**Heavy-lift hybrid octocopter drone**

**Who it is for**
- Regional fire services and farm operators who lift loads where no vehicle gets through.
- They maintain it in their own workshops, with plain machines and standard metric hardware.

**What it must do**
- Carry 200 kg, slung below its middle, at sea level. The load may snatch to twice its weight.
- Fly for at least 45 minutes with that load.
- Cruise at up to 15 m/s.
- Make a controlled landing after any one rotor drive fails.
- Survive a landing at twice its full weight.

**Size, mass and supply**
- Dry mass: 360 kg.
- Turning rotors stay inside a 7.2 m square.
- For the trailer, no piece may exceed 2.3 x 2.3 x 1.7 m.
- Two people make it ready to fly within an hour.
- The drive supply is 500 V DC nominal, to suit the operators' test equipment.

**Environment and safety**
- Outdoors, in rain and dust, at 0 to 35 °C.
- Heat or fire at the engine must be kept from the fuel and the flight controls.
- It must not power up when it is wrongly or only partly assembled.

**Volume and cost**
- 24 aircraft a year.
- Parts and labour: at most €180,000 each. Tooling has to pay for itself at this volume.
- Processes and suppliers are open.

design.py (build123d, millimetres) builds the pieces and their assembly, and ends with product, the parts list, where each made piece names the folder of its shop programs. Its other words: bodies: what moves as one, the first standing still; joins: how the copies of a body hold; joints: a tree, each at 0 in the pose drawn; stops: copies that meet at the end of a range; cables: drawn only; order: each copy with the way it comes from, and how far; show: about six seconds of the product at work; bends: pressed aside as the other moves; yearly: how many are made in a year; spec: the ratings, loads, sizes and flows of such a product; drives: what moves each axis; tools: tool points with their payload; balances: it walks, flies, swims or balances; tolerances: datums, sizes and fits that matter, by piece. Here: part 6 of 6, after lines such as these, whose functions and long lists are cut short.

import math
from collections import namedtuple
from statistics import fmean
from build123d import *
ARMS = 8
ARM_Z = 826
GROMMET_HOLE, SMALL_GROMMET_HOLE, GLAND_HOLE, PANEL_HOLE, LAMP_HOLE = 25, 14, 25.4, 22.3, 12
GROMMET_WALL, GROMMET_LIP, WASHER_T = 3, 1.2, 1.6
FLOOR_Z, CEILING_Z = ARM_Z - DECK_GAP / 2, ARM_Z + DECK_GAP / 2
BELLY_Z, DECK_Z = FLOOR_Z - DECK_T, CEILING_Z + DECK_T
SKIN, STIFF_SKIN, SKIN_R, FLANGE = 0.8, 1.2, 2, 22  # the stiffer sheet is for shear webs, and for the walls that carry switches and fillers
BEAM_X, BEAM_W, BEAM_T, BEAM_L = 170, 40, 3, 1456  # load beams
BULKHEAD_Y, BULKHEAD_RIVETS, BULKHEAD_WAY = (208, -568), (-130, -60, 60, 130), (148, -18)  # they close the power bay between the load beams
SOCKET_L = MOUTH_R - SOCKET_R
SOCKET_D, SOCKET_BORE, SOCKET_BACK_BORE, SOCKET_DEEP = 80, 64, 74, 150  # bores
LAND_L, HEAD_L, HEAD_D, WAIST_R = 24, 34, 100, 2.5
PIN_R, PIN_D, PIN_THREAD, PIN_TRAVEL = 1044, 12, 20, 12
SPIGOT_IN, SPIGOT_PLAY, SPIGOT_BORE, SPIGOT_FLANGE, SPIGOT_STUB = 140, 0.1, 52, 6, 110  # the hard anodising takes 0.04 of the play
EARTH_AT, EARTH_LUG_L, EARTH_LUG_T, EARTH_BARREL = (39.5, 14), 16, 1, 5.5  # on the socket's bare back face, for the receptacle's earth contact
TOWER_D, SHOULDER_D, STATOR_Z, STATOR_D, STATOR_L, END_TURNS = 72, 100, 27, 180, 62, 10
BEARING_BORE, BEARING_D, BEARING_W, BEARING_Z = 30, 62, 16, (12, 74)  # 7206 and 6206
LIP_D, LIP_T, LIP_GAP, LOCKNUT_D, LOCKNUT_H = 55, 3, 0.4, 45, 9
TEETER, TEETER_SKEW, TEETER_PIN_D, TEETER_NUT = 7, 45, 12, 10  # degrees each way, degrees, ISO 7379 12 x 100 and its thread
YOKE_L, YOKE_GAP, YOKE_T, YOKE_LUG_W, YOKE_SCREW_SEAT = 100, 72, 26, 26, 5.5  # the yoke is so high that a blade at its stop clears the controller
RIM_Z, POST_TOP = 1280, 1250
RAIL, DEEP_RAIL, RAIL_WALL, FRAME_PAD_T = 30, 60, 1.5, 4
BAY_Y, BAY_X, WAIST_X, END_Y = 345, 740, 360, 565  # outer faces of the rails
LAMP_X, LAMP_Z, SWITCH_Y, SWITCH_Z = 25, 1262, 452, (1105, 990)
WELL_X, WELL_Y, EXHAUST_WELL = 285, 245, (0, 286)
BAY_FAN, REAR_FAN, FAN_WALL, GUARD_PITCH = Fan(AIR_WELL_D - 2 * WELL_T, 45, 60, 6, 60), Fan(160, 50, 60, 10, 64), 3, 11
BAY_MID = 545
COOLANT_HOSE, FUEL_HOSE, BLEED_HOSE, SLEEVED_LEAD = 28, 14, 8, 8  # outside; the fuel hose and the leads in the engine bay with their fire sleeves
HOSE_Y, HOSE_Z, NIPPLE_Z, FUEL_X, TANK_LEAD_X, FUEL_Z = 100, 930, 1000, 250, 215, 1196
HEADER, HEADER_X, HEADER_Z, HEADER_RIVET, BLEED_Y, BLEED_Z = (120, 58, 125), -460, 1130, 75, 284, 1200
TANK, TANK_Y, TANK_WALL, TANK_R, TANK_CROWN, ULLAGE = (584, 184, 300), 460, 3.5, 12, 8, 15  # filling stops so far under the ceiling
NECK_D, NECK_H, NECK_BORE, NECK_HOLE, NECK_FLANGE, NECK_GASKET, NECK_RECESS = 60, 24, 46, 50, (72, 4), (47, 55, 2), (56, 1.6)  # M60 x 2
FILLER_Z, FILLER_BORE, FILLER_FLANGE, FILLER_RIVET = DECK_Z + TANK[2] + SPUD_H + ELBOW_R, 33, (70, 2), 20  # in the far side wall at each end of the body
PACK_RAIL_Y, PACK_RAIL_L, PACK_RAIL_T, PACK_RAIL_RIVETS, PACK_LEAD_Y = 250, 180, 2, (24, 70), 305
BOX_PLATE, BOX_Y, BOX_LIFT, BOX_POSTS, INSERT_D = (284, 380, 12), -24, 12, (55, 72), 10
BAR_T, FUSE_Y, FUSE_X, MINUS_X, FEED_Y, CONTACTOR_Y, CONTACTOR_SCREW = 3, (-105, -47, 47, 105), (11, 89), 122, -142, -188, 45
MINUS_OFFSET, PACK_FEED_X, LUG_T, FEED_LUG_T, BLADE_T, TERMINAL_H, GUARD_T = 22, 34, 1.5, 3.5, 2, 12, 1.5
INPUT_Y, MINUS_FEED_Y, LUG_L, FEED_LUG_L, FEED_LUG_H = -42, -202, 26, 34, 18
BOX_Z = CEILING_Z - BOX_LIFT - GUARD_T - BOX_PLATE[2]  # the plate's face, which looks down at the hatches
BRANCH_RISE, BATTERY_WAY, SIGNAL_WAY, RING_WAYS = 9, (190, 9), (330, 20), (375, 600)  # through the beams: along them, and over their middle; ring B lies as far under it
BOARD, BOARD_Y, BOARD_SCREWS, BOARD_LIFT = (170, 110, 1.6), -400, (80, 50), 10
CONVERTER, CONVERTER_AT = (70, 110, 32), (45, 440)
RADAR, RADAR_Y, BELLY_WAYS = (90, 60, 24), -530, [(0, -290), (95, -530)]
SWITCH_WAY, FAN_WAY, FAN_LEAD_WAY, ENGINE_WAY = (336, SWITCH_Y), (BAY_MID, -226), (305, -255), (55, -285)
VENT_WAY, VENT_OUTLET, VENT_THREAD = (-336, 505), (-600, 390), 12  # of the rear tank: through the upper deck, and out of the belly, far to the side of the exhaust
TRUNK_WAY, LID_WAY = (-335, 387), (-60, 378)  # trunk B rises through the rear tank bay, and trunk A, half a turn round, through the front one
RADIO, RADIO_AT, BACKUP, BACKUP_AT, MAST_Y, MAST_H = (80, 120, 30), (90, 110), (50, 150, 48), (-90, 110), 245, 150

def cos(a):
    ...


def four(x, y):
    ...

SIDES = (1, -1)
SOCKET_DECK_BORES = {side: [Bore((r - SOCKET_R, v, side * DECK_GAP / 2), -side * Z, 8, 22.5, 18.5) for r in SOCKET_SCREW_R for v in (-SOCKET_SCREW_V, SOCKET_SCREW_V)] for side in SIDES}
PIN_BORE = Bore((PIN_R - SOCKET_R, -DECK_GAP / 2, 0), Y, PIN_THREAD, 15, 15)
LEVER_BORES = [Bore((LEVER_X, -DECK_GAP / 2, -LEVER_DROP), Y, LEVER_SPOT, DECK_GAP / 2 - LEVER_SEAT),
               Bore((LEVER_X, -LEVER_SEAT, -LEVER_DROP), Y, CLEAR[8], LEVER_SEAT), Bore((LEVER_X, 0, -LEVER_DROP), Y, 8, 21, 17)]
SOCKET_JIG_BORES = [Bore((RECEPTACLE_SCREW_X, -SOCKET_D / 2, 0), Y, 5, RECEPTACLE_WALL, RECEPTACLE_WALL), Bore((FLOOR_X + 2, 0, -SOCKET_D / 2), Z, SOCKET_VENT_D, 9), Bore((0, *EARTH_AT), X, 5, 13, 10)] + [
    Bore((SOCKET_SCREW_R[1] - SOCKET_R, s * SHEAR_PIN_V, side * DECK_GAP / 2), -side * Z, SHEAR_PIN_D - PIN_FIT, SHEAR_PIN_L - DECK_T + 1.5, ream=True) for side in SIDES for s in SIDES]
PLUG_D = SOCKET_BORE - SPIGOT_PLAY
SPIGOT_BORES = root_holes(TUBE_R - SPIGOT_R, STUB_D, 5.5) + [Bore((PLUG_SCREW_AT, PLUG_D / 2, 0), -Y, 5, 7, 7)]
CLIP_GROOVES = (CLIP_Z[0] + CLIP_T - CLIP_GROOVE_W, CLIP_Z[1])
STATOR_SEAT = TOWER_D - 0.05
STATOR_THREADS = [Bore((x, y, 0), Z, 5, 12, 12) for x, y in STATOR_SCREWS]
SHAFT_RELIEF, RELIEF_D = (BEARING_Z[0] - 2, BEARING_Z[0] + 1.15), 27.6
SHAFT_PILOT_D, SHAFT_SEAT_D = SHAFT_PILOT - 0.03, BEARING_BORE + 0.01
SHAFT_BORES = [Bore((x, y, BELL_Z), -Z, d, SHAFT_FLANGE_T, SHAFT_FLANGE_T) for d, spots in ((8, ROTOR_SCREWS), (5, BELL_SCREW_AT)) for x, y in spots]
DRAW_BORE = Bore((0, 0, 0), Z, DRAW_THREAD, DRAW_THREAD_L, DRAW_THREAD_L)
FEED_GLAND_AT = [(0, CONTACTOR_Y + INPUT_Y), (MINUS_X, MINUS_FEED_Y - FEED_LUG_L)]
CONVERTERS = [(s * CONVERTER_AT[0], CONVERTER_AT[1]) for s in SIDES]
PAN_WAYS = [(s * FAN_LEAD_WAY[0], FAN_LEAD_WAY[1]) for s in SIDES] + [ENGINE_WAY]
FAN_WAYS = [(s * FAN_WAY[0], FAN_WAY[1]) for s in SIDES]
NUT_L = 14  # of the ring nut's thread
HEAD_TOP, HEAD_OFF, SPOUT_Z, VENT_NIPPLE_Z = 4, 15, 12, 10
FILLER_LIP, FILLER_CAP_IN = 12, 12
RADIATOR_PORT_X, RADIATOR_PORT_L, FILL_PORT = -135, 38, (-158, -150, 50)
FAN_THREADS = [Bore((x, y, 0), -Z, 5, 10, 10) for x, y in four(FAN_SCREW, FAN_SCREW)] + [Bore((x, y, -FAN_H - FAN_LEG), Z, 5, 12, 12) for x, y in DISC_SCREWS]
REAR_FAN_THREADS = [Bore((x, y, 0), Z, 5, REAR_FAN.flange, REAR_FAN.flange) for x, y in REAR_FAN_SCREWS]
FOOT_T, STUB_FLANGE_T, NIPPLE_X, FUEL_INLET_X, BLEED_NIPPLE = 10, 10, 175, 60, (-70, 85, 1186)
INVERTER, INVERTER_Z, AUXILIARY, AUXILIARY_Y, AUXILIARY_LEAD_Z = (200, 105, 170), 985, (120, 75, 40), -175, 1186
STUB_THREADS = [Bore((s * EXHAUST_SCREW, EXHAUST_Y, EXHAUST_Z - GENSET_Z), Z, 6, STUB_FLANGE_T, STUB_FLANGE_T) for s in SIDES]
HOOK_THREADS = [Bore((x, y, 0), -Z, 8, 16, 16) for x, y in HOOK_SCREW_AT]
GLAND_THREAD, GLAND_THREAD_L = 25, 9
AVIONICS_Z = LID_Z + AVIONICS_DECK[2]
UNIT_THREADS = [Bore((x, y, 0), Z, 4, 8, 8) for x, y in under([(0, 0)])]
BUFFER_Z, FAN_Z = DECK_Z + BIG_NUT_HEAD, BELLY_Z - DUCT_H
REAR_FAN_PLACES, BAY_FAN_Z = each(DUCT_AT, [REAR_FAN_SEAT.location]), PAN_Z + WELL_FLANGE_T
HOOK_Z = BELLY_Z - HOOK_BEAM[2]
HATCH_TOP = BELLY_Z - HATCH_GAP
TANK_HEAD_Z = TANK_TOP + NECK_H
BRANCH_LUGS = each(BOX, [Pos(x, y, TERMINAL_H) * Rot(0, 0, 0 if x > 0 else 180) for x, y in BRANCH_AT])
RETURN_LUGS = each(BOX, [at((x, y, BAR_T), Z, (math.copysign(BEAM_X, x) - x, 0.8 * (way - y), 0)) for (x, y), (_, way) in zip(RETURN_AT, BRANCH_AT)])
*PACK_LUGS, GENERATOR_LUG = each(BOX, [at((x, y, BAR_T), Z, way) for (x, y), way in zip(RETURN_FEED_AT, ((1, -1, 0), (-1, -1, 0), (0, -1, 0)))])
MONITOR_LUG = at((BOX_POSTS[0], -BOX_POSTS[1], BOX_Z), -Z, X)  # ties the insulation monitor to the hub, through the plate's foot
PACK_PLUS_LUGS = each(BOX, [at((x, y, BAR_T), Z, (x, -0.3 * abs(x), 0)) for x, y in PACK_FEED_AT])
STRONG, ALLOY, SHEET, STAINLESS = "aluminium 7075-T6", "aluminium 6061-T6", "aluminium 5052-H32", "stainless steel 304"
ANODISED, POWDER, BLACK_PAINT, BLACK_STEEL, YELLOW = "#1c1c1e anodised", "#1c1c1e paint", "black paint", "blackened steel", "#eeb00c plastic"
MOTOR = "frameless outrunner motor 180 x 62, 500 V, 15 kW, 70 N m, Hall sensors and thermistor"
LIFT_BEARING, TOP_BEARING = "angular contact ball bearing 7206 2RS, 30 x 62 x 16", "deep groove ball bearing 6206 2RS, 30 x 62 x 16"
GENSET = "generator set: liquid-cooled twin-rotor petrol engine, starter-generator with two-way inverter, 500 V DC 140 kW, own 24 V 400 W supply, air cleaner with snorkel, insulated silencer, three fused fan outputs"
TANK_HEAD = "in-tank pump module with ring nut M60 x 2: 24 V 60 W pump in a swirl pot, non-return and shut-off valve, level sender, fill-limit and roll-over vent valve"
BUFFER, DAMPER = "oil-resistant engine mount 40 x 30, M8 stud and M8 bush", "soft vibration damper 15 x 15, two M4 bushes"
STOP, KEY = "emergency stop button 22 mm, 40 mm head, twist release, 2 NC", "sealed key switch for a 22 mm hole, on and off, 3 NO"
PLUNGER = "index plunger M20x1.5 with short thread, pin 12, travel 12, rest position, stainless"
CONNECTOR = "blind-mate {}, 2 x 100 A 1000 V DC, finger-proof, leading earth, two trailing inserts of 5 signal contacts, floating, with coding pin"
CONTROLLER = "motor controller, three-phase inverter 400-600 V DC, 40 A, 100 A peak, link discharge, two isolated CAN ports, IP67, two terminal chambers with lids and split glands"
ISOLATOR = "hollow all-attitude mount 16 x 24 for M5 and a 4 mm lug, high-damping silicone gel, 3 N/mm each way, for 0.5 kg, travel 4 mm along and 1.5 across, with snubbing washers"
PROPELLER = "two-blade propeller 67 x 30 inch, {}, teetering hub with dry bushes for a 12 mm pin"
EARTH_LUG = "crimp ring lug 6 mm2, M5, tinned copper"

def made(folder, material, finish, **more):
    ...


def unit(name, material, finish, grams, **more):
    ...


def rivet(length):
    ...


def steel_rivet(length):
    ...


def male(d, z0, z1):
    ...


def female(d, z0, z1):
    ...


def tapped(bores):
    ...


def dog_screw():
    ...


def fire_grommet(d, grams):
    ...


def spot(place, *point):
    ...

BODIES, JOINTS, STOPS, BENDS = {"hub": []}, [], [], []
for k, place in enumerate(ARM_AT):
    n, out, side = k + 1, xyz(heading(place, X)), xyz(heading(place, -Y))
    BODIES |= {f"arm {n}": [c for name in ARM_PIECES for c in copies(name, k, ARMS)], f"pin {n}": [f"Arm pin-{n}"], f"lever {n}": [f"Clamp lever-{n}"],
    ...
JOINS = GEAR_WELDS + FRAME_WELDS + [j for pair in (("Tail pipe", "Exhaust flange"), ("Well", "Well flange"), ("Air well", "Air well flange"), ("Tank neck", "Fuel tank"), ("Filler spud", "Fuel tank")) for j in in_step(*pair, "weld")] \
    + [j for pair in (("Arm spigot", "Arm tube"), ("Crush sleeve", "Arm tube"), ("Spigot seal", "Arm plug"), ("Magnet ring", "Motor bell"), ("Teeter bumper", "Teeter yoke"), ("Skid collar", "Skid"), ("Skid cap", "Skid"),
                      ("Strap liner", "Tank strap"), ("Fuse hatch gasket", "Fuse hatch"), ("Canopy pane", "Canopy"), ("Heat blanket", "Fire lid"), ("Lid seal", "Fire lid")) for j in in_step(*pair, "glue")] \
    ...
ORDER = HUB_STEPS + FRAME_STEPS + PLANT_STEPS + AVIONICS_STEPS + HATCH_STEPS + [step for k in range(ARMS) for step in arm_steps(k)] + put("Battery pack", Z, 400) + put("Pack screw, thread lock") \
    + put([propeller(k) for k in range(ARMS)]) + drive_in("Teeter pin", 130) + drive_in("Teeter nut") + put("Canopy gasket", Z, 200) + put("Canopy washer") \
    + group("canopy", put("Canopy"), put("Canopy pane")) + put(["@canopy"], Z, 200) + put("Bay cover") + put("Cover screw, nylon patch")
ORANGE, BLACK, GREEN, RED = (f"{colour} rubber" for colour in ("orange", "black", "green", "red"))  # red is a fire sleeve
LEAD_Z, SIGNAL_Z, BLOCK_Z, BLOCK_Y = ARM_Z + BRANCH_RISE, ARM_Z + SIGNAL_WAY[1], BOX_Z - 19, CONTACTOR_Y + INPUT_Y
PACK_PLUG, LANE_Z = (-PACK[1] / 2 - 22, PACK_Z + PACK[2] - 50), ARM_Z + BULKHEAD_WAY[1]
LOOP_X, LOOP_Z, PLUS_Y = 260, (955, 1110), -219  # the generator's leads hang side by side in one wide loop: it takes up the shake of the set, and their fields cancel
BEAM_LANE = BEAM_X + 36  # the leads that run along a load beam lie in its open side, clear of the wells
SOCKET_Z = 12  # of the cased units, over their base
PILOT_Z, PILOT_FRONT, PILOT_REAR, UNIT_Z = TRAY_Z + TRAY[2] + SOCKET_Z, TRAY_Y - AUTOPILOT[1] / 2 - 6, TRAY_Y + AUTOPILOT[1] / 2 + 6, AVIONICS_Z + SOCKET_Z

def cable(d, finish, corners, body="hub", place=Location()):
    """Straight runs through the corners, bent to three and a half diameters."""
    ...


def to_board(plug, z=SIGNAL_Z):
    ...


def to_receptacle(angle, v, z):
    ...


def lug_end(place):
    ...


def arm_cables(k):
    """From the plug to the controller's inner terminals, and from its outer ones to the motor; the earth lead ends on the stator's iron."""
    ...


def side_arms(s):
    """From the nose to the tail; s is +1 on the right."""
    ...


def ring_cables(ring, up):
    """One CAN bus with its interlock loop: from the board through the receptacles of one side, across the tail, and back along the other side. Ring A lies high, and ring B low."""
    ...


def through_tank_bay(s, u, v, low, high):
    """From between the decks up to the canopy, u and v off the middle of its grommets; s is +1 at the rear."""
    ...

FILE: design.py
def avionics_cables():
    """The two trunks share no room and no hole above the board, and neither enters the engine bay."""
    way, lane, low = -RING_WAYS[0] + 2.8, -BEAM_LANE, ARM_Z - SIGNAL_WAY[1]

    def aft(plug, z, lane_z):
        return to_board(plug, ARM_Z + 6)[::-1] + [(30 - BEAM_X, way, z), (lane, way, z), (lane, -200, lane_z), (lane, BAY_Y - 15, lane_z)]
    backup_rear, radio_front = BACKUP_AT[1] + BACKUP[1] / 2 + 6, RADIO_AT[1] - RADIO[1] / 2 - 6
    runs = [(9, RED, to_board("trunk A", SIGNAL_Z - 3.6)[::-1] + [(BEAM_X - 50, way, SIGNAL_Z - 3.6), (BEAM_X + 50, way, SIGNAL_Z - 3.6)]
             + through_tank_bay(-1, 2.5, -3.5, SIGNAL_Z - 3.6, 1236) + [(57.5, PILOT_FRONT, PILOT_Z)]),
            (9, RED, aft("trunk B", low - 3.6, FLOOR_Z + 14) + through_tank_bay(1, 2.5, -3.5, FLOOR_Z + 14, 1236) + [(-57.5, PILOT_REAR, PILOT_Z)]),
            (6, RED, aft("battery", low + 5.2, FLOOR_Z + 23) + through_tank_bay(1, -4.5, 4, FLOOR_Z + 23, 1241)
             + [(BACKUP_AT[0], BAY_Y - 40, PILOT_Z), (BACKUP_AT[0], backup_rear + 40, UNIT_Z), (BACKUP_AT[0], backup_rear, UNIT_Z)]),
            (4, BLACK, [(x, PILOT_FRONT - y, PILOT_Z) for x, y in ((37, 0), (37, 18), (-37, 18), (-37, 0))])]  # the autopilots' cross-link
    for s, end, radio_x, mast_x in ((1, PILOT_REAR, -38, 40), (-1, PILOT_FRONT, 57, -50)):
        x, mast_end = RADIO_AT[0] - 6 * s, end + s * 30
        runs += [(5, BLACK, [(radio_x, PILOT_REAR, PILOT_Z + 3), (radio_x, PILOT_REAR + 22, PILOT_Z + 3), (x, radio_front - 34, PILOT_Z - 4), (x, radio_front - 14, UNIT_Z), (x, radio_front, UNIT_Z)]),
                 (4, BLACK, [(0, s * (MAST_Y - 28), AVIONICS_Z + 5), (0, s * (MAST_Y - 42), AVIONICS_Z + 5), (mast_x, mast_end, PILOT_Z - 3), (mast_x, end, PILOT_Z - 3)])]
        for lamp, u, v, x in ((-LAMP_X, 2, 6, -49), (LAMP_X, 5.5, 4, -45)):
            hole = (s * (LID_WAY[0] + u), s * (LID_WAY[1] + v))
            runs += [(3, BLACK, [(s * lamp, s * (END_Y + STIFF_SKIN - RAIL - 8), LAMP_Z), (s * lamp, s * TANK_Y, LAMP_Z), (*hole, LAMP_Z), (*hole, UNIT_Z), (s * x, s * (BAY_Y + 25), PILOT_Z), (s * x, end, PILOT_Z)])]
    return [cable(*run) for run in runs]


def side_cables(s):
    """One half of the aircraft; s is +1 on the right."""
    hand, half, channel = ("right", 0, "A") if s > 0 else ("left", 1, "B")
    outside, inside = s * (BEAM_X + 65), s * (BEAM_X - 50)
    runs = []
    branch_lugs, return_lugs, (pack_minus,), (pack_plus,) = ([lug for lug in lugs if lug.position.X * s > 0] for lugs in (BRANCH_LUGS, RETURN_LUGS, PACK_LUGS, PACK_PLUS_LUGS))
    for y, angle, plus, minus in zip(FUSE_Y, side_arms(s), branch_lugs, return_lugs):
        g = math.copysign(1, y)
        u, v, z = (395, 228, LEAD_Z) if abs(cos(angle)) > 0.5 else (BEAM_LANE + 5, 310, LEAD_Z) if g > 0 else (245, 195, LEAD_Z - 20)  # round the flue, past the rear well, or under the pack's leads
        runs += [(8, ORANGE, [lug_end(plus), (s * BEAM_LANE, y + 8 * g, LEAD_Z), (s * (u - 5), g * (v + 4), z)] + to_receptacle(angle, 5 * g * s, -5)),
                 (8, ORANGE, [lug_end(minus), (s * (BEAM_X - 2), y - 5 * g, LEAD_Z - 1), (s * (BEAM_LANE + 10), y - g, LEAD_Z), (s * (u + 5), g * (v - 4), z)] + to_receptacle(angle, -5 * g * s, -5))]
    way = [(-SIGNAL_WAY[0] + y, SIGNAL_Z + z) for y, z in four(3.2, 3.2)]

    def from_pack(x, y, z, low):
        return [(s * (BAY_MID + x), PACK_PLUG[0], PACK_PLUG[1] + z), (s * (BAY_MID + x), y - PACK_LEAD_Y, PACK_PLUG[1] + z), (s * (BAY_MID + x), y - PACK_LEAD_Y, low)]
    near, far = 4.6 - BATTERY_WAY[0], -4.6 - BATTERY_WAY[0]
    runs += [(9, ORANGE, from_pack(4.6, 0, 0, LEAD_Z) + [(outside, near, LEAD_Z), (s * (BEAM_X - 12), near, LEAD_Z), lug_end(pack_minus)]),
             (9, ORANGE, from_pack(-4.6, 0, 0, LEAD_Z) + [(outside, far, LEAD_Z), (s * (BEAM_X - 10), far, LEAD_Z), (s * 95, -162, BLOCK_Z + 3), lug_end(pack_plus)]),
             (4, BLACK, from_pack(0, -7, 8, SIGNAL_Z) + [(outside, *way[3]), (inside, *way[3])] + to_board(f"pack {hand}", SIGNAL_Z - 8))]
    switch = ("stop", "key")[half]
    for plug, (y, z), back, height, o, x in ((f"{switch} A", way[0], 47, SWITCH_Z[0], 4.5, 299), (f"{switch} B", way[2], 47, SWITCH_Z[0], 0, 299), (f"service {hand}", way[1], 30, SWITCH_Z[1], -4.5, 310)):
        hole = (s * SWITCH_WAY[0], s * SWITCH_Y + o)
        runs += [(4, BLACK, [(s * (WAIST_X + STIFF_SKIN - back), hole[1], height), (s * x, hole[1], height), (s * x, hole[1], DECK_Z + 75), (*hole, DECK_Z + 35), (*hole, z)]
                  + ([(outside + 2 * o, y, z)] if half else [(BEAM_LANE + o, SIGNAL_WAY[0], z), (BEAM_LANE + o, y, z)]) + [(inside, y, z)] + to_board(plug, z))]
    x, (front, rear), z = CONVERTERS[half][0], [CONVERTER_AT[1] - t * (CONVERTER[1] / 2 + 6) for t in SIDES], HATCH_TOP + SOCKET_Z
    lane, low, high = s * BULKHEAD_WAY[0], LANE_Z - 3.5, LANE_Z + 3.5
    rear_hub = [spot(REAR_FAN_PLACES[half], 0, 0, REAR_FAN.height + out) for out in (30, 0)]
    runs += [(6, ORANGE, [(s * 15, BLOCK_Y - 10, BLOCK_Z), (s * 15, BLOCK_Y - 40, BLOCK_Z), (lane, BLOCK_Y - 40, low), (lane, front - 30, low), (x, front - 30, z), (x, front, z)]),
             (6, BLACK, [(x, rear, z), (x, rear + 30, z), (lane, rear + 30, high), (lane, -300, high)] + to_board(f"converter {channel}", SIGNAL_Z - 16)),
             (SLEEVED_LEAD, RED, [(s * INVERTER[0] / 2, -185, 1040), (PAN_WAYS[half][0], -185, 1040), (*PAN_WAYS[half], 960), (*PAN_WAYS[half], FLOOR_Z + 32), (*FAN_WAYS[half], FLOOR_Z + 32),
                                  (*FAN_WAYS[half], BELLY_Z - 35), (s * BAY_MID, 0, FAN_Z + 55), (s * BAY_MID, 0, FAN_Z - 10)]),
             (6, BLACK, [(s * BAY_MID, 15, FAN_Z - 10), (s * BAY_MID, 15, rear_hub[0].Z)] + [tuple(p) for p in rear_hub])]
    port = s * (BAY_MID + RADIATOR_PORT_X - RADIATOR_PORT_L)
    runs += [(COOLANT_HOSE, BLACK, [(x, t * HOSE_Y, z) for x, z in ((port, HOSE_Z), (s * 310, HOSE_Z), (s * 225, NIPPLE_Z), (s * NIPPLE_X, NIPPLE_Z))]) for t in SIDES]
    valve, spout, vent, crest, across = TANK_Y - HEAD_OFF, TANK_HEAD_Z + SPOUT_Z, TANK_HEAD_Z + VENT_NIPPLE_Z, RIM_Z - 16, CEILING_Z - 22
    runs += [(d, finish, [(s * x, s * y, z) for x, y, z in corners]) for d, finish, corners in (
        (FUEL_HOSE, RED, [(24, valve, spout), (FUEL_X, valve, FUEL_Z), (FUEL_X, 0, FUEL_Z), (FUEL_INLET_X, 0, FUEL_Z)]),  # wide of the silencer
        (SLEEVED_LEAD, RED, [(0, valve - 12, spout + 14), (0, 400, spout + 14), (TANK_LEAD_X, 400, FUEL_Z), (TANK_LEAD_X, 120, FUEL_Z), (TANK_LEAD_X, 5, FUEL_Z + 22), (30, 5, FUEL_Z + 22)]),
        (7, BLACK, [(-30, TANK_Y + HEAD_OFF, vent), (-80, TANK_Y + HEAD_OFF, vent), (-150, VENT_WAY[1], crest), (-290, VENT_WAY[1], crest), (*VENT_WAY, vent), (*VENT_WAY, across),
                    (*VENT_OUTLET, across), (*VENT_OUTLET, BELLY_Z + 24)]))]  # the vent hose first rises over the filler
    return [cable(*run) for run in runs]


BARREL_X, BARREL_Y, BARREL_Z = spot(GENERATOR_LUG, FEED_LUG_L, 0, -FEED_LUG_H)
FILL_X, FILL_Y, FILL_TOP_X = -BAY_MID - FILL_PORT[0], -FILL_PORT[1], HEADER_X + 25
CABLES = [run for k in range(ARMS) for run in arm_cables(k)] + side_cables(1) + side_cables(-1) + ring_cables("A", 1) + ring_cables("B", -1) + avionics_cables() + [
    cable(15, ORANGE, [(*gland, z), (*gland, LOOP_Z[0]), *aside, (LOOP_X, y, LOOP_Z[0]), (LOOP_X, y, LOOP_Z[1]), (INVERTER[0] / 2, y, LOOP_Z[1])])
    for gland, z, y, aside in zip(FEED_GLAND_AT, (BOX_Z - 8, BARREL_Z), (PLUS_Y, FEED_GLAND_AT[1][1]), ([(90, PLUS_Y, LOOP_Z[0])], []))] + [
    cable(SLEEVED_LEAD, RED, [(0, AUXILIARY_Y, AUXILIARY_LEAD_Z), (0, -18, AUXILIARY_LEAD_Z)]),
    cable(4, GREEN, [tuple(spot(MONITOR_LUG, EARTH_LUG_L, 0, EARTH_BARREL / 2)), (FUSE_X[1], -BOX_POSTS[1], BOX_Z - EARTH_BARREL / 2), (FUSE_X[1], -BOX_POSTS[1], BOX_Z - 42),
                     (60, CONTACTOR_Y, BOX_Z - 42), (35, CONTACTOR_Y, BOX_Z - 42)]),
    cable(4, ORANGE, [(BARREL_X, BARREL_Y, BOX_Z - BAR_T - FEED_LUG_T), (BARREL_X, BARREL_Y, BLOCK_Z - 8), (26, BARREL_Y - 45, BLOCK_Z + 6), (26, BLOCK_Y - 10, BLOCK_Z + 6)]),
    cable(SLEEVED_LEAD, RED, [(ENGINE_WAY[0], -250, INVERTER_Z), (ENGINE_WAY[0], -250, LOOP_Z[0]), (*ENGINE_WAY, DECK_Z + 40), (*ENGINE_WAY, SIGNAL_Z - 12)] + to_board("engine", SIGNAL_Z - 12)),
    cable(5, BLACK, [(-22, CONTACTOR_Y - 28, BOX_Z - 42), (-22, BLOCK_Y - 60, BOX_Z - 42), (-22, BLOCK_Y - 85, SIGNAL_Z - 16)] + to_board("contactor", SIGNAL_Z - 16)),
    cable(7, BLACK, [(0, -14, HOOK_Z - 35), (0, -70, HOOK_Z - 35), (0, -130, BELLY_Z - 26), (*BELLY_WAYS[0], BELLY_Z - 26), (*BELLY_WAYS[0], SIGNAL_Z)] + to_board("hook")),
    cable(5, BLACK, [(x, y, BELLY_Z - SOCKET_Z - 8 * (x > 0)) for x, y in ((0, RADAR_Y - RADAR[1] / 2 - 6), (0, RADAR_Y - 65), (BELLY_WAYS[1][0], RADAR_Y - 65), BELLY_WAYS[1])]
          + [(*BELLY_WAYS[1], SIGNAL_Z - 16)] + to_board("radar", SIGNAL_Z - 16)),
    cable(14, BLACK, [(FILL_TOP_X, BLEED_Y, HEADER_Z - 15), (FILL_TOP_X, BLEED_Y, HEADER_Z - 70), (FILL_X, FILL_Y, HEADER_Z - 130), (FILL_X, FILL_Y, DECK_Z + FILL_PORT[2])]),
    cable(SLEEVED_LEAD, RED, [(-INVERTER[0] / 2, -185, 1075), (-WELL_X, -185, 1075), (-WELL_X, 0, 1075), (-WELL_X, 0, BAY_FAN_Z + BAY_FAN.height)]),
    cable(BLEED_HOSE, BLACK, [BLEED_NIPPLE, (-290, BLEED_NIPPLE[1], BLEED_Z), (-290, BLEED_Y, BLEED_Z), (HEADER_X + HEADER[0] / 2 + 12, BLEED_Y, BLEED_Z)])]

product = {
    "name": "Heavy-lift hybrid octocopter drone",
    "yearly": 24,
    "pieces": {
        "Arm socket": made("arm_socket", STRONG, ANODISED, threads=tapped(SOCKET_DECK_BORES[1] + SOCKET_DECK_BORES[-1] + LEVER_BORES + SOCKET_JIG_BORES + [PIN_BORE])),
        "Guide pin": {"bought": "ISO2338 6x12"},
        "Arm receptacle": unit(CONNECTOR.format("receptacle"), "PBT-GF30", "orange plastic", 110),
        "Receptacle screw, thread lock": dog_screw(),
        "Socket earth lug": unit(EARTH_LUG, "copper", "tin", 2),
        "Earth screw, nylon patch": {"bought": "ISO4762 M5x8", "finish": BLACK_STEEL},
        "Pin housing": unit(PLUNGER, "stainless steel 304", "stainless steel", 35, threads=[male(PIN_THREAD, 0, -PIN_TRAVEL)]),
        "Arm pin": unit(PLUNGER, "stainless steel 304", "stainless steel", 70),
        "Clamp lever": unit("adjustable clamping lever M8 x 40, lever 63 mm, long collar, stainless", "stainless steel 304", "stainless steel", 90, threads=[male(8, 0, -40)]),
        "Arm tube": made("arm_tube", STRONG, ANODISED),
        "Arm spigot": made("arm_spigot", STRONG, ANODISED, threads=tapped(SPIGOT_BORES)),
        "Root rivet": unit("structural blind rivet 6.4 x 13, dome head, stainless, for 5 to 8 mm, 11 kN shear, set wet", STAINLESS, "stainless steel", 5, set=True),
        "Spigot seal": unit("self-adhesive sponge ring 52 x 42 x 3, closed-cell EPDM", "foam", "black foam", 0.5),
        "Arm plug": unit(CONNECTOR.format("plug"), "PBT-GF30", "orange plastic", 130),
        "Plug screw, thread lock": dog_screw(),
        "Crush sleeve": made("crush_sleeve", ALLOY, ANODISED),
        "Tube edging": unit("rubber edge trim for a 2 mm panel, cut to length", "rubber EPDM", "black rubber", 3, flexible=True),
        "Tube grommet": unit("rubber grommet for a 25 mm hole, 25 x 19, 2 mm panel", "rubber EPDM", "black rubber", 3, flexible=True),
        "Controller saddle": made("controller_saddle", ALLOY, ANODISED),
        "Saddle screw, thread lock": {"bought": "ISO4762 M5x55", "finish": BLACK_STEEL},
        "Motor controller": unit(CONTROLLER, "aluminium", ANODISED, 1970),
        "Controller lid": unit(CONTROLLER, "aluminium", ANODISED, 15),
        "Isolator spool": unit(ISOLATOR, STAINLESS, "stainless steel", 6),
        "Isolator rubber": unit(ISOLATOR, "silicone", "black rubber", 2, flexible=True),
        "Controller screw, thread lock": {"bought": "ISO4762 M5x35", "finish": BLACK_STEEL},
        "Motor mount": made("motor_mount", STRONG, ANODISED),
        "Mount screw, thread lock": {"bought": "ISO4762 M6x30", "finish": BLACK_STEEL},
        "Cross bolt": {"bought": "ISO4762 M8x100", "finish": BLACK_STEEL},
        "Cross bolt nut": {"bought": "ISO7040 M8", "finish": BLACK_STEEL},
        "Motor screw, thread lock": {"bought": "ISO4762 M8x16", "finish": BLACK_STEEL},
        "Motor base": made("motor_base", STRONG, ANODISED),
        "Stator dowel": {"bought": "ISO2338 6x35"},
        "Stator core": unit(MOTOR, "laminated silicon steel on an aluminium carrier", "steel", 3660, threads=tapped(STATOR_THREADS)),
        "Stator screw, thread lock": {"bought": "ISO4762 M5x30", "finish": BLACK_STEEL},
        "Stator winding": unit(MOTOR, "copper, varnished", "copper", 1300),
        "Lift bearing outer ring": unit(LIFT_BEARING, "bearing steel", "steel", 135),
        "Lift bearing inner ring": unit(LIFT_BEARING, "bearing steel", "steel", 65),
        "Top bearing outer ring": unit(TOP_BEARING, "bearing steel", "steel", 135),
        "Top bearing inner ring": unit(TOP_BEARING, "bearing steel", "steel", 65),
        "Wave spring": unit("nested wave spring for 62 mm bearings, 61 x 55, four turns of 0.6, free height 7.5, 700 N at 5", "spring steel", "blackened spring steel", 10),
        "Outer spacer": made("outer_spacer", ALLOY, "aluminium"),
        "Inner spacer": made("inner_spacer", "steel C45", "steel"),
        "Circlip": unit("bore circlip DIN 472 62 x 2, groove 65 x 2.15", "spring steel", "blackened spring steel", 12),
        "Motor shaft": made("motor_shaft", "alloy steel 42CrMo4", BLACK_STEEL, threads=[male(BEARING_BORE, 0, SHAFT_RELIEF[0])] + tapped(SHAFT_BORES + [DRAW_BORE])),
        "Shaft locknut": unit("self-locking shaft nut KM6, M30 x 1.5, nylon insert", "steel", "zinc steel", 50, threads=[female(BEARING_BORE, 0, LOCKNUT_H)]),
        "Motor bell": made("motor_bell", STRONG, ANODISED),
        "Magnet ring": unit(MOTOR, "steel ring with neodymium magnets", "black paint", 2160),
        "Ring screw, thread lock": {"bought": "ISO7380 M4x12", "finish": BLACK_STEEL},
        "Bell screw, thread lock": {"bought": "ISO4762 M5x20", "finish": BLACK_STEEL},
        "Bell cover": made("bell_cover", ALLOY, ANODISED),
        "Bell cover screw, thread lock": {"bought": "ISO7380 M4x10", "finish": BLACK_STEEL},
        "Clockwise propeller": unit(PROPELLER.format("clockwise"), "carbon-epoxy laminate", "#2a2a2c plastic", 1300),
        "Anticlockwise propeller": unit(PROPELLER.format("anticlockwise"), "carbon-epoxy laminate", "#2a2a2c plastic", 1300),
        "Teeter yoke": made("teeter_yoke", STRONG, "aluminium"),
        "Hub screw, thread lock": {"bought": "ISO4762 M8x45", "finish": BLACK_STEEL},
        "Teeter bumper": unit("round rubber bumper 12 x 20, EPDM, 60 Shore A", "rubber EPDM", "black rubber", 2.6, flexible=True),
        "Teeter pin": unit("shoulder screw 12 x 100, M10, ISO 7379, hardened and ground, zinc flake", "alloy steel 42CrMo4", "zinc steel", 112, threads=[male(TEETER_NUT, -YOKE_L, -YOKE_L - 16)]),
        "Teeter nut": {"bought": "ISO7040 M10", "finish": "zinc steel"},
        "Lower deck": made("lower_deck", STRONG, ANODISED),
        "Upper deck": made("upper_deck", STRONG, ANODISED),
        "Shear pin": {"bought": "ISO2338 8x14"},
        "Hub skirt": made("hub_skirt", SHEET, POWDER),
        "Load beam": made("load_beam", ALLOY, ANODISED),
        "Bulkhead": made("bulkhead", SHEET, "aluminium"),
        "Bulkhead rivet": rivet(8),
        "Bulkhead grommet": unit("rubber grommet for a 25 mm hole, 25 x 19, 1.2 mm panel", "rubber EPDM", "black rubber", 3, flexible=True),
        "Vent plug": unit("blind grommet with a breathing membrane for a 25 mm hole, 1.2 mm panel", "rubber EPDM", "black rubber", 4, flexible=True),
        "Deck stiffener": made("deck_stiffener", ALLOY, ANODISED),
        "Stiffener rivet": rivet(10),
        "Chock rivet": steel_rivet(10),
        "Floor pan": made("floor_pan", STAINLESS, "stainless steel"),
        "Pan stiffener rivet": steel_rivet(10),
        "Pan beam rivet": steel_rivet(10),
        "Pan bulkhead rivet": steel_rivet(10),
        "Pan grommet": fire_grommet(SLEEVED_LEAD, 1),
        "Well": made("well", STAINLESS, "stainless steel"),
        "Well flange": made("well_flange", STAINLESS, "stainless steel"),
        "Air well": made("air_well", STAINLESS, "stainless steel"),
        "Air well flange": made("air_well_flange", STAINLESS, "stainless steel"),
        "Well rivet": steel_rivet(8),
        "Flue side": made("flue_side", SHEET, "aluminium"),
        "Flue end": made("flue_end", SHEET, "aluminium"),
        "Flue rivet": rivet(8),
        "Fuse hatch": made("fuse_hatch", SHEET, ANODISED),
        "Board hatch": made("board_hatch", SHEET, ANODISED),
        "Converter hatch": made("converter_hatch", SHEET, ANODISED),
        "Fuse hatch gasket": made("fuse_hatch_gasket", "foam", "black foam"),
        "Unit hatch gasket": made("unit_hatch_gasket", "foam", "black foam"),
        "Hatch screw, nylon patch": {"bought": "ISO7380 M5x10", "finish": BLACK_STEEL},
        "Deck pillar": made("deck_pillar", ALLOY, ANODISED),
        "Lower deck screw, thread lock": {"bought": "ISO4762 M8x16", "finish": BLACK_STEEL},
        "Upper deck screw, thread lock": {"bought": "ISO4762 M8x16", "finish": BLACK_STEEL},
        "Gear washer": {"bought": "ISO7089 M8", "finish": BLACK_STEEL},
        "Gear screw, thread lock": {"bought": "ISO4762 M8x25", "finish": BLACK_STEEL},
        "Frame washer": {"bought": "ISO7089 M8", "finish": BLACK_STEEL},
        "Frame screw, thread lock": {"bought": "ISO4762 M8x25", "finish": BLACK_STEEL},
        "Skirt rivet": rivet(8),
        "Beam rivet": rivet(10),
        "Lower deck nut": {"bought": "CLINCH M5"},
        "Upper deck nut": {"bought": "CLINCH M5"},
        "Beam grommet": unit("rubber grommet for a 25 mm hole, 25 x 19, 3 mm panel", "rubber EPDM", "black rubber", 3, flexible=True),
        "Deck grommet": unit("rubber grommet for a 25 mm hole, 25 x 19, 3 mm panel", "rubber EPDM", "black rubber", 3, flexible=True),
        "Small deck grommet": unit("rubber grommet for a 14 mm hole, 14 x 8, 3 mm panel", "rubber CR", "black rubber", 1, flexible=True),
        "Feed gland": unit("screened cable gland M25 x 1.5 for 15 mm cable, nickel-plated brass, IP68", "brass", "nickel", 55, threads=[male(GLAND_THREAD, 0, -GLAND_THREAD_L)]),
        "Gland nut": unit("gland locknut M25 x 1.5, 30 across flats, nickel-plated brass", "brass", "nickel", 9, threads=[female(GLAND_THREAD, 0, 4)]),
        "Hook beam": made("hook_beam", ALLOY, ANODISED),
        "Hook beam spacer": unit("round spacer 8.4 x 16 x 24, aluminium", "aluminium", "aluminium", 9),
        "Hook beam bolt": {"bought": "ISO4762 M8x50", "finish": BLACK_STEEL},
        "Hook beam nut": {"bought": "ISO7040 M8", "finish": BLACK_STEEL},
        "Cargo hook": unit("cargo hook 900 kg with load cell, main and backup electric release, each 24 V 1.5 A, and a hand release", "steel and aluminium", BLACK_STEEL, 1600, threads=tapped(HOOK_THREADS)),
        "Hook screw, thread lock": {"bought": "ISO4762 M8x45", "finish": BLACK_STEEL},
        "Hip pad": made("hip_pad", ALLOY, POWDER),
        "Brace pad": made("brace_pad", ALLOY, POWDER),
        "Leg head": made("leg_head", ALLOY, POWDER),
        "Leg": made("leg", ALLOY, POWDER),
        "Leg foot": made("leg_foot", ALLOY, POWDER),
        "Leg brace": made("leg_brace", ALLOY, POWDER),
        "Skid": made("skid", ALLOY, POWDER),
        "Skid collar": made("skid_collar", "rubber EPDM", "#3a3632 rubber"),
        "Skid cap": unit("smooth end plug for tube 50 x 2.5, for bonding", "PVC", "black plastic", 11),
        "Post pad": made("post_pad", ALLOY, POWDER),
        "Nose pad": made("nose_pad", ALLOY, POWDER),
        "Left post": made("left_post", ALLOY, POWDER),
        "Right post": made("right_post", ALLOY, POWDER),
        "Post cap": unit("tube end plug or cap, plug for tube 55 x 55 x 1.5", "polyethylene", "black plastic", 17),
        "Cross beam": made("cross_beam", ALLOY, POWDER),
        "Side rail": made("side_rail", ALLOY, POWDER),
        "Mid rail": made("mid_rail", ALLOY, POWDER),
        "Stub rail": made("stub_rail", ALLOY, POWDER),
        "End rail": made("end_rail", ALLOY, POWDER),
        "Nose tube": made("nose_tube", ALLOY, POWDER),
        "Side stay": made("side_stay", ALLOY, POWDER),

        "Nose stay": made("nose_stay", ALLOY, POWDER),
        "Rail nut": unit("blind rivet nut M5, flat head, sheet 0.5-3, steel", "zinc steel", "zinc steel", 2, threads=[female(5, -6.5, -12)]),
        "Bay wall": made("bay_wall", SHEET, POWDER),
        "Rear bay wall": made("rear_bay_wall", SHEET, POWDER),
        "Bay side": made("bay_side", SHEET, POWDER),
        "End wall": made("end_wall", SHEET, POWDER),
        "Nose panel": made("nose_panel", SHEET, POWDER),
        "Nose apron": made("nose_apron", SHEET, POWDER),
        "Nose cheek": made("nose_cheek", SHEET, POWDER),
        "Tank firewall": made("tank_firewall", STAINLESS, "stainless steel"),
        "Bay firewall": made("bay_firewall", STAINLESS, "stainless steel"),
        "Wall rivet": rivet(6),
        "End wall rivet": rivet(6),
        "Post rivet": rivet(6),
        "Wall foot rivet": rivet(8),
        "End foot rivet": rivet(8),
        "Firewall rivet": steel_rivet(6),
        "Firewall foot rivet": steel_rivet(8),
        "Corner rivet": steel_rivet(5),
        "Coolant grommet": fire_grommet(COOLANT_HOSE, 4),
        "Fuel grommet": fire_grommet(FUEL_HOSE, 2),
        "Firewall grommet": fire_grommet(SLEEVED_LEAD, 1),
        "Firewall plug": unit("fire-resistant silicone blind grommet for a 14 mm hole, 0.5 mm panel", "silicone", "black rubber", 1.5, flexible=True),
        "Canopy": made("canopy", "ASA", YELLOW),
        "Canopy pane": made("canopy_pane", "PC", "#d9d6cc plastic"),
        "Canopy gasket": made("canopy_gasket", "foam", "black foam"),
        "Canopy washer": {"bought": "ISO7089 M5", "finish": BLACK_STEEL},
        "Bay cover": made("bay_cover", "ASA", YELLOW),
        "Cover screw, nylon patch": {"bought": "ISO7380 M5x16", "finish": BLACK_STEEL},
        "Buffer nut": unit("blind rivet nut M8, flat head, sheet 3.5-6, steel", "zinc steel", "zinc steel", 7, threads=[female(8, -11, -19)]),
        "Engine buffer foot": unit(BUFFER, "zinc steel", "zinc steel", 28, threads=[male(8, 0, -23)]),
        "Engine buffer rubber": unit(BUFFER, "rubber CR", "black rubber", 37, flexible=True),
        "Engine buffer top": unit(BUFFER, "zinc steel", "zinc steel", 24, threads=[female(8, 0, 12)]),
        "Engine": unit(GENSET, "aluminium and steel", "aluminium", 58800, threads=tapped(STUB_THREADS)),
        "Generator": unit(GENSET, "aluminium, steel and copper", "grey paint", 29600),
        "Engine screw, thread lock": {"bought": "ISO4762 M8x20", "finish": BLACK_STEEL},
        "Intake hose": unit("fire-resistant reducing hump hose, 106 to 76 bore, 112 long, with two band clamps", "silicone", "black rubber", 190),
        "Engine bay fan": unit("ignition-protected ducted fan 135 mm with controller, run-on thermostat and finger guard, 500 V 2 kW", "aluminium", ANODISED, 1100),
        "Bay fan screw, thread lock": {"bought": "ISO4762 M5x16", "finish": BLACK_STEEL},
        "Exhaust gasket": made("exhaust_gasket", "copper", "copper"),
        "Exhaust flange": made("exhaust_flange", STAINLESS, BLACK_PAINT),
        "Tail pipe": made("tail_pipe", STAINLESS, BLACK_PAINT),
        "Exhaust lock washer": unit("wedge-locking washer pair M6, 6.5 x 10.8 x 1.8, stainless", STAINLESS, "stainless steel", 1),
        "Exhaust screw": {"bought": "ISO4762 M6x16", "material": STAINLESS, "finish": "stainless steel"},
        "Fuel tank": made("fuel_tank", "HDPE", "white plastic"),
        "Tank neck": unit("spin-weld tank neck M60 x 2, bore 46, with gasket recess", "HDPE", "white plastic", 33, threads=[male(NECK_D, NECK_H, NECK_FLANGE[1] + 2)]),
        "Neck gasket": unit("flat gasket 47 x 55 x 2, FKM", "rubber FKM", "black rubber", 2.5, flexible=True),
        "Tank head": unit(TANK_HEAD, "PA6-GF30", "black plastic", 650, threads=[female(NECK_D, 0, -NUT_L)]),
        "Filler spud": unit("weld-on tank filler elbow for 38 hose, with bead and dip tube", "HDPE", "white plastic", 40),
        "Filler hose": unit("fuel filler hose, 38 bore, 72 long, with two band clamps", "rubber NBR", "black rubber", 100),
        "Filler neck": unit("flanged fuel filler neck for 38 hose, M33 x 2, with earth tag", "aluminium", ANODISED, 70, threads=[female(FILLER_BORE, FILLER_LIP, 0)]),
        "Filler rivet": rivet(8),
        "Filler cap": unit("sealed fuel filler cap M33 x 2", "aluminium", ANODISED, 50, threads=[male(FILLER_BORE, 0, -FILLER_CAP_IN)]),
        "Flame arrester": unit("fuel tank vent with flame arrester, bulkhead thread M12 x 1, nipple 6", STAINLESS, "stainless steel", 45, threads=[male(VENT_THREAD, 0, 10)]),
        "Arrester nut": unit("panel nut M12 x 1, 16 across flats, nickel-plated brass", "brass", "nickel", 3, threads=[female(VENT_THREAD, 0, 4)]),
        "Tank strap": made("tank_strap", SHEET, "aluminium"),
        "Strap liner": unit("self-adhesive foam strip 25 x 10, closed-cell, fuel-resistant", "foam", "black foam", 42),
        "Strap screw, thread lock": {"bought": "ISO4762 M5x8", "finish": BLACK_STEEL},
        "Radiator": unit("aluminium A-frame radiator, two louvred-fin cores 190 x 476 x 45, two 20 mm ports, a 10 mm fill port and a bleed screw", "aluminium", "black paint", 5700),
        "Radiator screw, thread lock": {"bought": "ISO4762 M5x10", "finish": BLACK_STEEL},
        "Header tank": unit("aluminium coolant header tank 0.8 l with 1.4 bar pressure cap", "aluminium", "aluminium", 380),
        "Header rivet": rivet(8),
        "Air duct": made("air_duct", "PC", "#1c1c1e plastic"),
        "Duct screw, nylon patch": {"bought": "ISO7380 M5x10", "finish": BLACK_STEEL},
        "Cooling fan": unit("ducted fan 176 mm with controller, thermostat and finger guard, 500 V 5 kW", "aluminium", ANODISED, 2300, threads=tapped(FAN_THREADS)),
        "Fan screw, nylon patch": {"bought": "ISO7380 M5x10", "finish": BLACK_STEEL},
        "Rear cooling fan": unit("ducted fan 160 mm with controller, thermostat and finger guard, 500 V 2 kW", "aluminium", ANODISED, 1250, threads=tapped(REAR_FAN_THREADS)),
        "Rear fan screw, nylon patch": {"bought": "ISO7380 M5x10", "finish": BLACK_STEEL},
        "Splash disc": made("splash_disc", SHEET, POWDER),
        "Disc screw, thread lock": {"bought": "ISO7380 M5x10", "finish": BLACK_STEEL},
        "Pack rail": made("pack_rail", SHEET, POWDER),
        "Pack rail nut": {"bought": "CLINCH M6"},
        "Pack rail rivet": rivet(10),
        "Battery pack": unit("lithium battery pack 122S 451 V 6.6 Ah with BMS protection, thermistors, fuse, precharge and contactor", "lithium cells in an aluminium case", "dark grey paint", 18000),
        "Pack screw, thread lock": {"bought": "ISO4762 M6x12", "finish": BLACK_STEEL},
        "Busbar plate foot": unit("male-female hexagon standoff M5 x 12 + 8, 8 across flats, steel", "zinc steel", "zinc steel", 5, threads=[male(5, 0, -8), female(5, BOX_LIFT, 3)]),
        "Busbar plate": made("busbar_plate", "phenolic laminate", "brown plastic"),
        "Monitor earth lug": unit(EARTH_LUG, "copper", "tin", 2),
        "Busbar plate screw, nylon patch": {"bought": "ISO4762 M5x20", "finish": BLACK_STEEL},
        "Terminal insert": unit("screw-in insert M6 in M10, 12 long, brass, precoated with lock", "brass", "brass", 4, threads=[male(INSERT_D, 0, BOX_PLATE[2]), female(6, 0, BOX_PLATE[2])]),
        "Plus busbar": made("plus_busbar", "copper", "tin"),
        "Minus busbar": made("minus_busbar", "copper", "tin"),
        "Branch fuse": unit("bolt-down fuse 100 A 700 V DC", "ceramic and copper", "white plastic", 70),
        "Main contactor": unit("contactor unit 900 V DC 500 A with precharge, current sensor, insulation monitor with CAN and alarm contact, two fused auxiliary outputs, coil 24 V 0.2 A", "PBT-GF30 and copper", "black plastic", 650),
        "Cable lug": unit("crimp cable lug 16 mm2, M6, tinned copper", "copper", "tin", 8),
        "Generator lug": unit("crimp cable lug 70 mm2, M6, right-angled, tinned copper", "copper", "tin", 32),
        "Terminal screw, nylon patch": {"bought": "ISO4762 M6x16", "finish": BLACK_STEEL},
        "Fuse screw, nylon patch": {"bought": "ISO4762 M6x25", "finish": BLACK_STEEL},
        "Busbar guard": made("busbar_guard", "PC", "clear"),
        "Converter": unit("isolated DC-DC converter 350-600 V to 26 V, 150 W, potted, fused input", "aluminium", ANODISED, 380, threads=tapped(UNIT_THREADS)),
        "Converter screw, thread lock": {"bought": "ISO4762 M4x8", "finish": BLACK_STEEL},
        "Board standoff": unit("hexagon standoff M3 x 10, 5.5 across flats, brass", "brass", "brass", 2, threads=[female(3, 0, BOARD_LIFT)]),
        "Standoff screw, thread lock": {"bought": "ISO4762 M3x6", "finish": BLACK_STEEL},
        "Hub board": made("hub_board", "FR4", "green plastic"),
        "Board screw, thread lock": {"bought": "ISO4762 M3x6", "finish": BLACK_STEEL},
        "Height radar": unit("radar altimeter 24 GHz, CAN, 24 V 3 W", "PC", "black plastic", 130, threads=tapped(UNIT_THREADS)),
        "Radar screw, nylon patch": {"bought": "ISO4762 M4x10", "finish": BLACK_STEEL},
        "Lid seal": made("lid_seal", "foam", "black foam"),
        "Fire lid": made("fire_lid", STAINLESS, "stainless steel"),
        "Avionics deck": made("avionics_deck", SHEET, "aluminium"),
        "Avionics deck screw, thread lock": {"bought": "ISO4762 M5x16", "finish": BLACK_STEEL},
        "Heat blanket": unit("self-adhesive foil-faced insulating blanket, 10 thick, 1000 C, cut to 640 x 612", "silica felt and aluminium foil", "aluminium", 600),
        "Trunk grommet": fire_grommet(GROMMET_HOLE - 2 * GROMMET_WALL, 3),
        "Damper rubber": unit(DAMPER, "rubber CR", "black rubber", 2, flexible=True),
        "Damper end": unit(DAMPER, "zinc steel", "zinc steel", 2, threads=[female(4, 0, 5)]),
        "Damper screw, thread lock": {"bought": "ISO7380 M4x6", "finish": BLACK_STEEL},
        "Sensor tray": made("sensor_tray", SHEET, "aluminium"),
        "Autopilot": unit("flight controller with triple IMU, barometer, three isolated CAN ports, a serial cross-link and fused outputs, 24 V 8 W", "aluminium", ANODISED, 180, threads=tapped(UNIT_THREADS)),
        "Autopilot screw, thread lock": {"bought": "ISO7380 M4x8", "finish": BLACK_STEEL},
        "Radio": unit("data and video radio, 15 km, with two aerials, two host ports and two switched outputs, 24 V 12 W", "aluminium", ANODISED, 320, threads=tapped(UNIT_THREADS)),
        "Backup battery": unit("lithium backup battery 22.2 V 3 Ah with BMS protection, thermistor and built-in 0.5 A charger", "lithium cells in a case", "blue plastic", 520, threads=tapped(UNIT_THREADS)),
        "Satellite antenna": unit("GNSS RTK receiver and compass on a mast, CAN, 5 V 1 W", "PC", "white plastic", 140, threads=tapped(UNIT_THREADS)),
        "Unit screw, nylon patch": {"bought": "ISO7380 M4x8", "finish": BLACK_STEEL},
        "Status lamp": unit("LED signal lamp M12, 24 V 1 W, IP67", "PC", "light grey plastic", 14, threads=[male(LAMP_HOLE, -RAIL - 8, 0)]),
        "Lamp nut": unit("panel nut M12 x 1, 16 across flats, nickel-plated brass", "brass", "nickel", 3, threads=[female(LAMP_HOLE, 0, 4)]),
        "Stop button body": unit(STOP, "PA6", "black plastic", 14, threads=[male(22, -13, 0)]),
        "Stop button head": unit(STOP, "PA6", "red plastic", 14),
        "Stop button contacts": unit(STOP, "PA6", "grey plastic", 28),
        "Key switch": unit(KEY, "zinc alloy", "chrome", 36, threads=[male(22, -13, 0)]),
        "Key switch contacts": unit(KEY, "PA6", "grey plastic", 20),
        "Service socket": unit("circular panel socket 22 mm with cap, 4 poles, IP67", "zinc alloy", "nickel", 40, threads=[male(22, -13, 0)]),
        "Panel nut": unit("slotted round panel nut M22x1.5, 29 wide, 6 thick", "PA6", "grey plastic", 4, threads=[female(22, 0, 6)]),
    },
    "bodies": BODIES,
    "joins": JOINS,
    "joints": JOINTS,
    "stops": STOPS,
    "bends": BENDS,
    "drives": [{"joint": f"rotor {n}", "by": [f"Stator core-{n}", f"Magnet ring-{n}"], "rated": 70, "peak": 140, "speed": 2460 * 6} for n in range(1, ARMS + 1)],
    "tools": [{"on": "Cargo hook-1", "at": [15, 0, HOOK_Z - 98], "payload_kg": 200}],
    "balances": True,
    "tolerances": {
        "Motor shaft": {"general": "ISO 2768-mK", "features": [{"at": [SHAFT_SEAT_D / 2, 0, BEARING_Z[0] + BEARING_W / 2], "size": "js5", "ra": 0.4}]},
        "Motor base": {"general": "ISO 2768-mK", "features": [{"at": [BEARING_D / 2, 0, BEARING_Z[0] + BEARING_W / 2], "size": "H7", "ra": 0.8},
                                                              {"at": [0, STATOR_SEAT / 2, STATOR_Z + STATOR_L / 2], "size": "h7"},
                                                              {"at": [BEARING_D / 2 + 1, 0, CLIP_GROOVES[1]], "place": 0.1}]},
        "Arm socket": {"general": "ISO 2768-mK", "features": [{"at": [SOCKET_L - HEAD_L / 2, 0, SOCKET_BORE / 2], "size": "H8"}]},
        "Arm spigot": {"general": "ISO 2768-mK", "features": [{"at": [SPIGOT_IN / 2, 0, PLUG_D / 2], "size": "h7"}]},
        "together": [["Arm socket", "Lower deck"], ["Arm socket", "Upper deck"], ["Arm spigot", "Arm tube"]]},
    # Supply rails
    #   500 V DC (400 to 600), 266 A in hover with full tanks and payload, 610 A for seconds. Three sources feed the busbars, each through a contactor of its own:
    #     the generator set, 140 kW (2 x 70 mm2, side by side), through the main contactor, and two packs of 6.6 Ah (2 x 16 mm2 each), through theirs. The bus keeps the cells at 4.1 V.
    #     The packs start the engine: its inverter runs the generator as a motor.
    #     Each arm: fuse 100 A, 2 x 16 mm2 through receptacle and plug to its controller's inner terminals (76 A peak), three phases of 10 mm2 from the outer ones to the winding.
    #     The two cooling fans of each duct: 14 A from a fused output of the generator set (2 x 2.5 mm2), looped on from the first fan to the rear one. The engine bay fan: 4 A from a third output.
    #     The bus floats. A 6 mm2 earth lead runs from each stator to its controller's case, and through the connector's leading contact to the bare socket and the hub.
    #     The contactor unit measures the insulation against the hub, and reports by CAN to autopilot A and by its alarm contact to autopilot B.
    #   24 V, 16 A: the generator set's own supply, from the bus, for engine control, ignition, and each tank's pump and shut-off valve. Each pump delivers through its own non-return valve.
    #   26 V, 2 x 5.8 A: two isolated converters, on fused outputs of the bus, feed rails A and B of the hub board, which share nothing but the ground.
    #     The 22.2 V battery backs each rail through the key switch, a fuse and a diode, and converter A charges it. With the key off, nothing draws on it.
    #     Each rail feeds one autopilot, one arming line, one interlock loop and one release of the hook, each through its own fuse.
    #     Insulation monitor, load cell, radar, service sockets, charger and the board's 5 V have a fuse each, on A only.
    # Signals
    #   Hall sensors and thermistor of each motor go to its controller.
    #   Two CAN buses of 500 kbit/s, terminated at both ends, run round all eight arms in opposite directions, each with its own insert and lead in every arm.
    #   Ring A reaches autopilot A alone, by the trunk in the front tank bay, and ring B autopilot B, by the rear one. An isolated serial link joins the autopilots; either ring flies the aircraft.
    #   A third bus, of 125 kbit/s, serves packs, engine, contactor, hook, radar, service sockets and the board's monitor from autopilot A. Each autopilot serves one antenna, two lamps and a port of the radio.
    #   Each arming line runs through its own contact of the key switch, of the stop button and of an interlock relay. A holds the right pack's contactor, B the left one's, and either holds
    #   the main contactor and the set's run signal, and with it ignition, pumps and shut-off valves. No chip can close these lines past key or stop button, which cut all drives.
    #   They lie inside the circle of the rotors, and serve for work on the ground; turning rotors are stopped by radio, through the controllers.
    #   Each ring carries an interlock loop through the trailing contacts of all eight plugs: with an arm out or half home, both relays are open. In flight the autopilots hold them as well.
    #   Each of the hook's two releases needs its relay, armed by a switched output of the radio, and its transistor, fired by the board's monitor (main) or by autopilot B (backup).
    #   Cable ties, screens, hose clips, the plugs on the board, the lugs in the controllers' chambers and the quick couplings of the hoses are left out
    "cables": CABLES,
    "order": ORDER,
    "show": [{"move": {f"rotor {n}": turns * 360 for n in range(1, ARMS + 1)}, "seconds": seconds, "steady": True} for turns, seconds in ((0.5, 1.5), (2, 1.5), (8, 3))],
    # Supply and drives are worked for that: it hovers at 1930 rpm on 133 of the set's 140 kW, with all fans at full power, and 67 of the motors' rated 70 N m; the packs and the motors' peak cover gusts and a failed drive.
    "spec": {"size": [None, None, 1500], "grams": 360000, "volts": 500, "watts": 133000, "use": "aircraft, outdoor", "rpm": 1930},
}
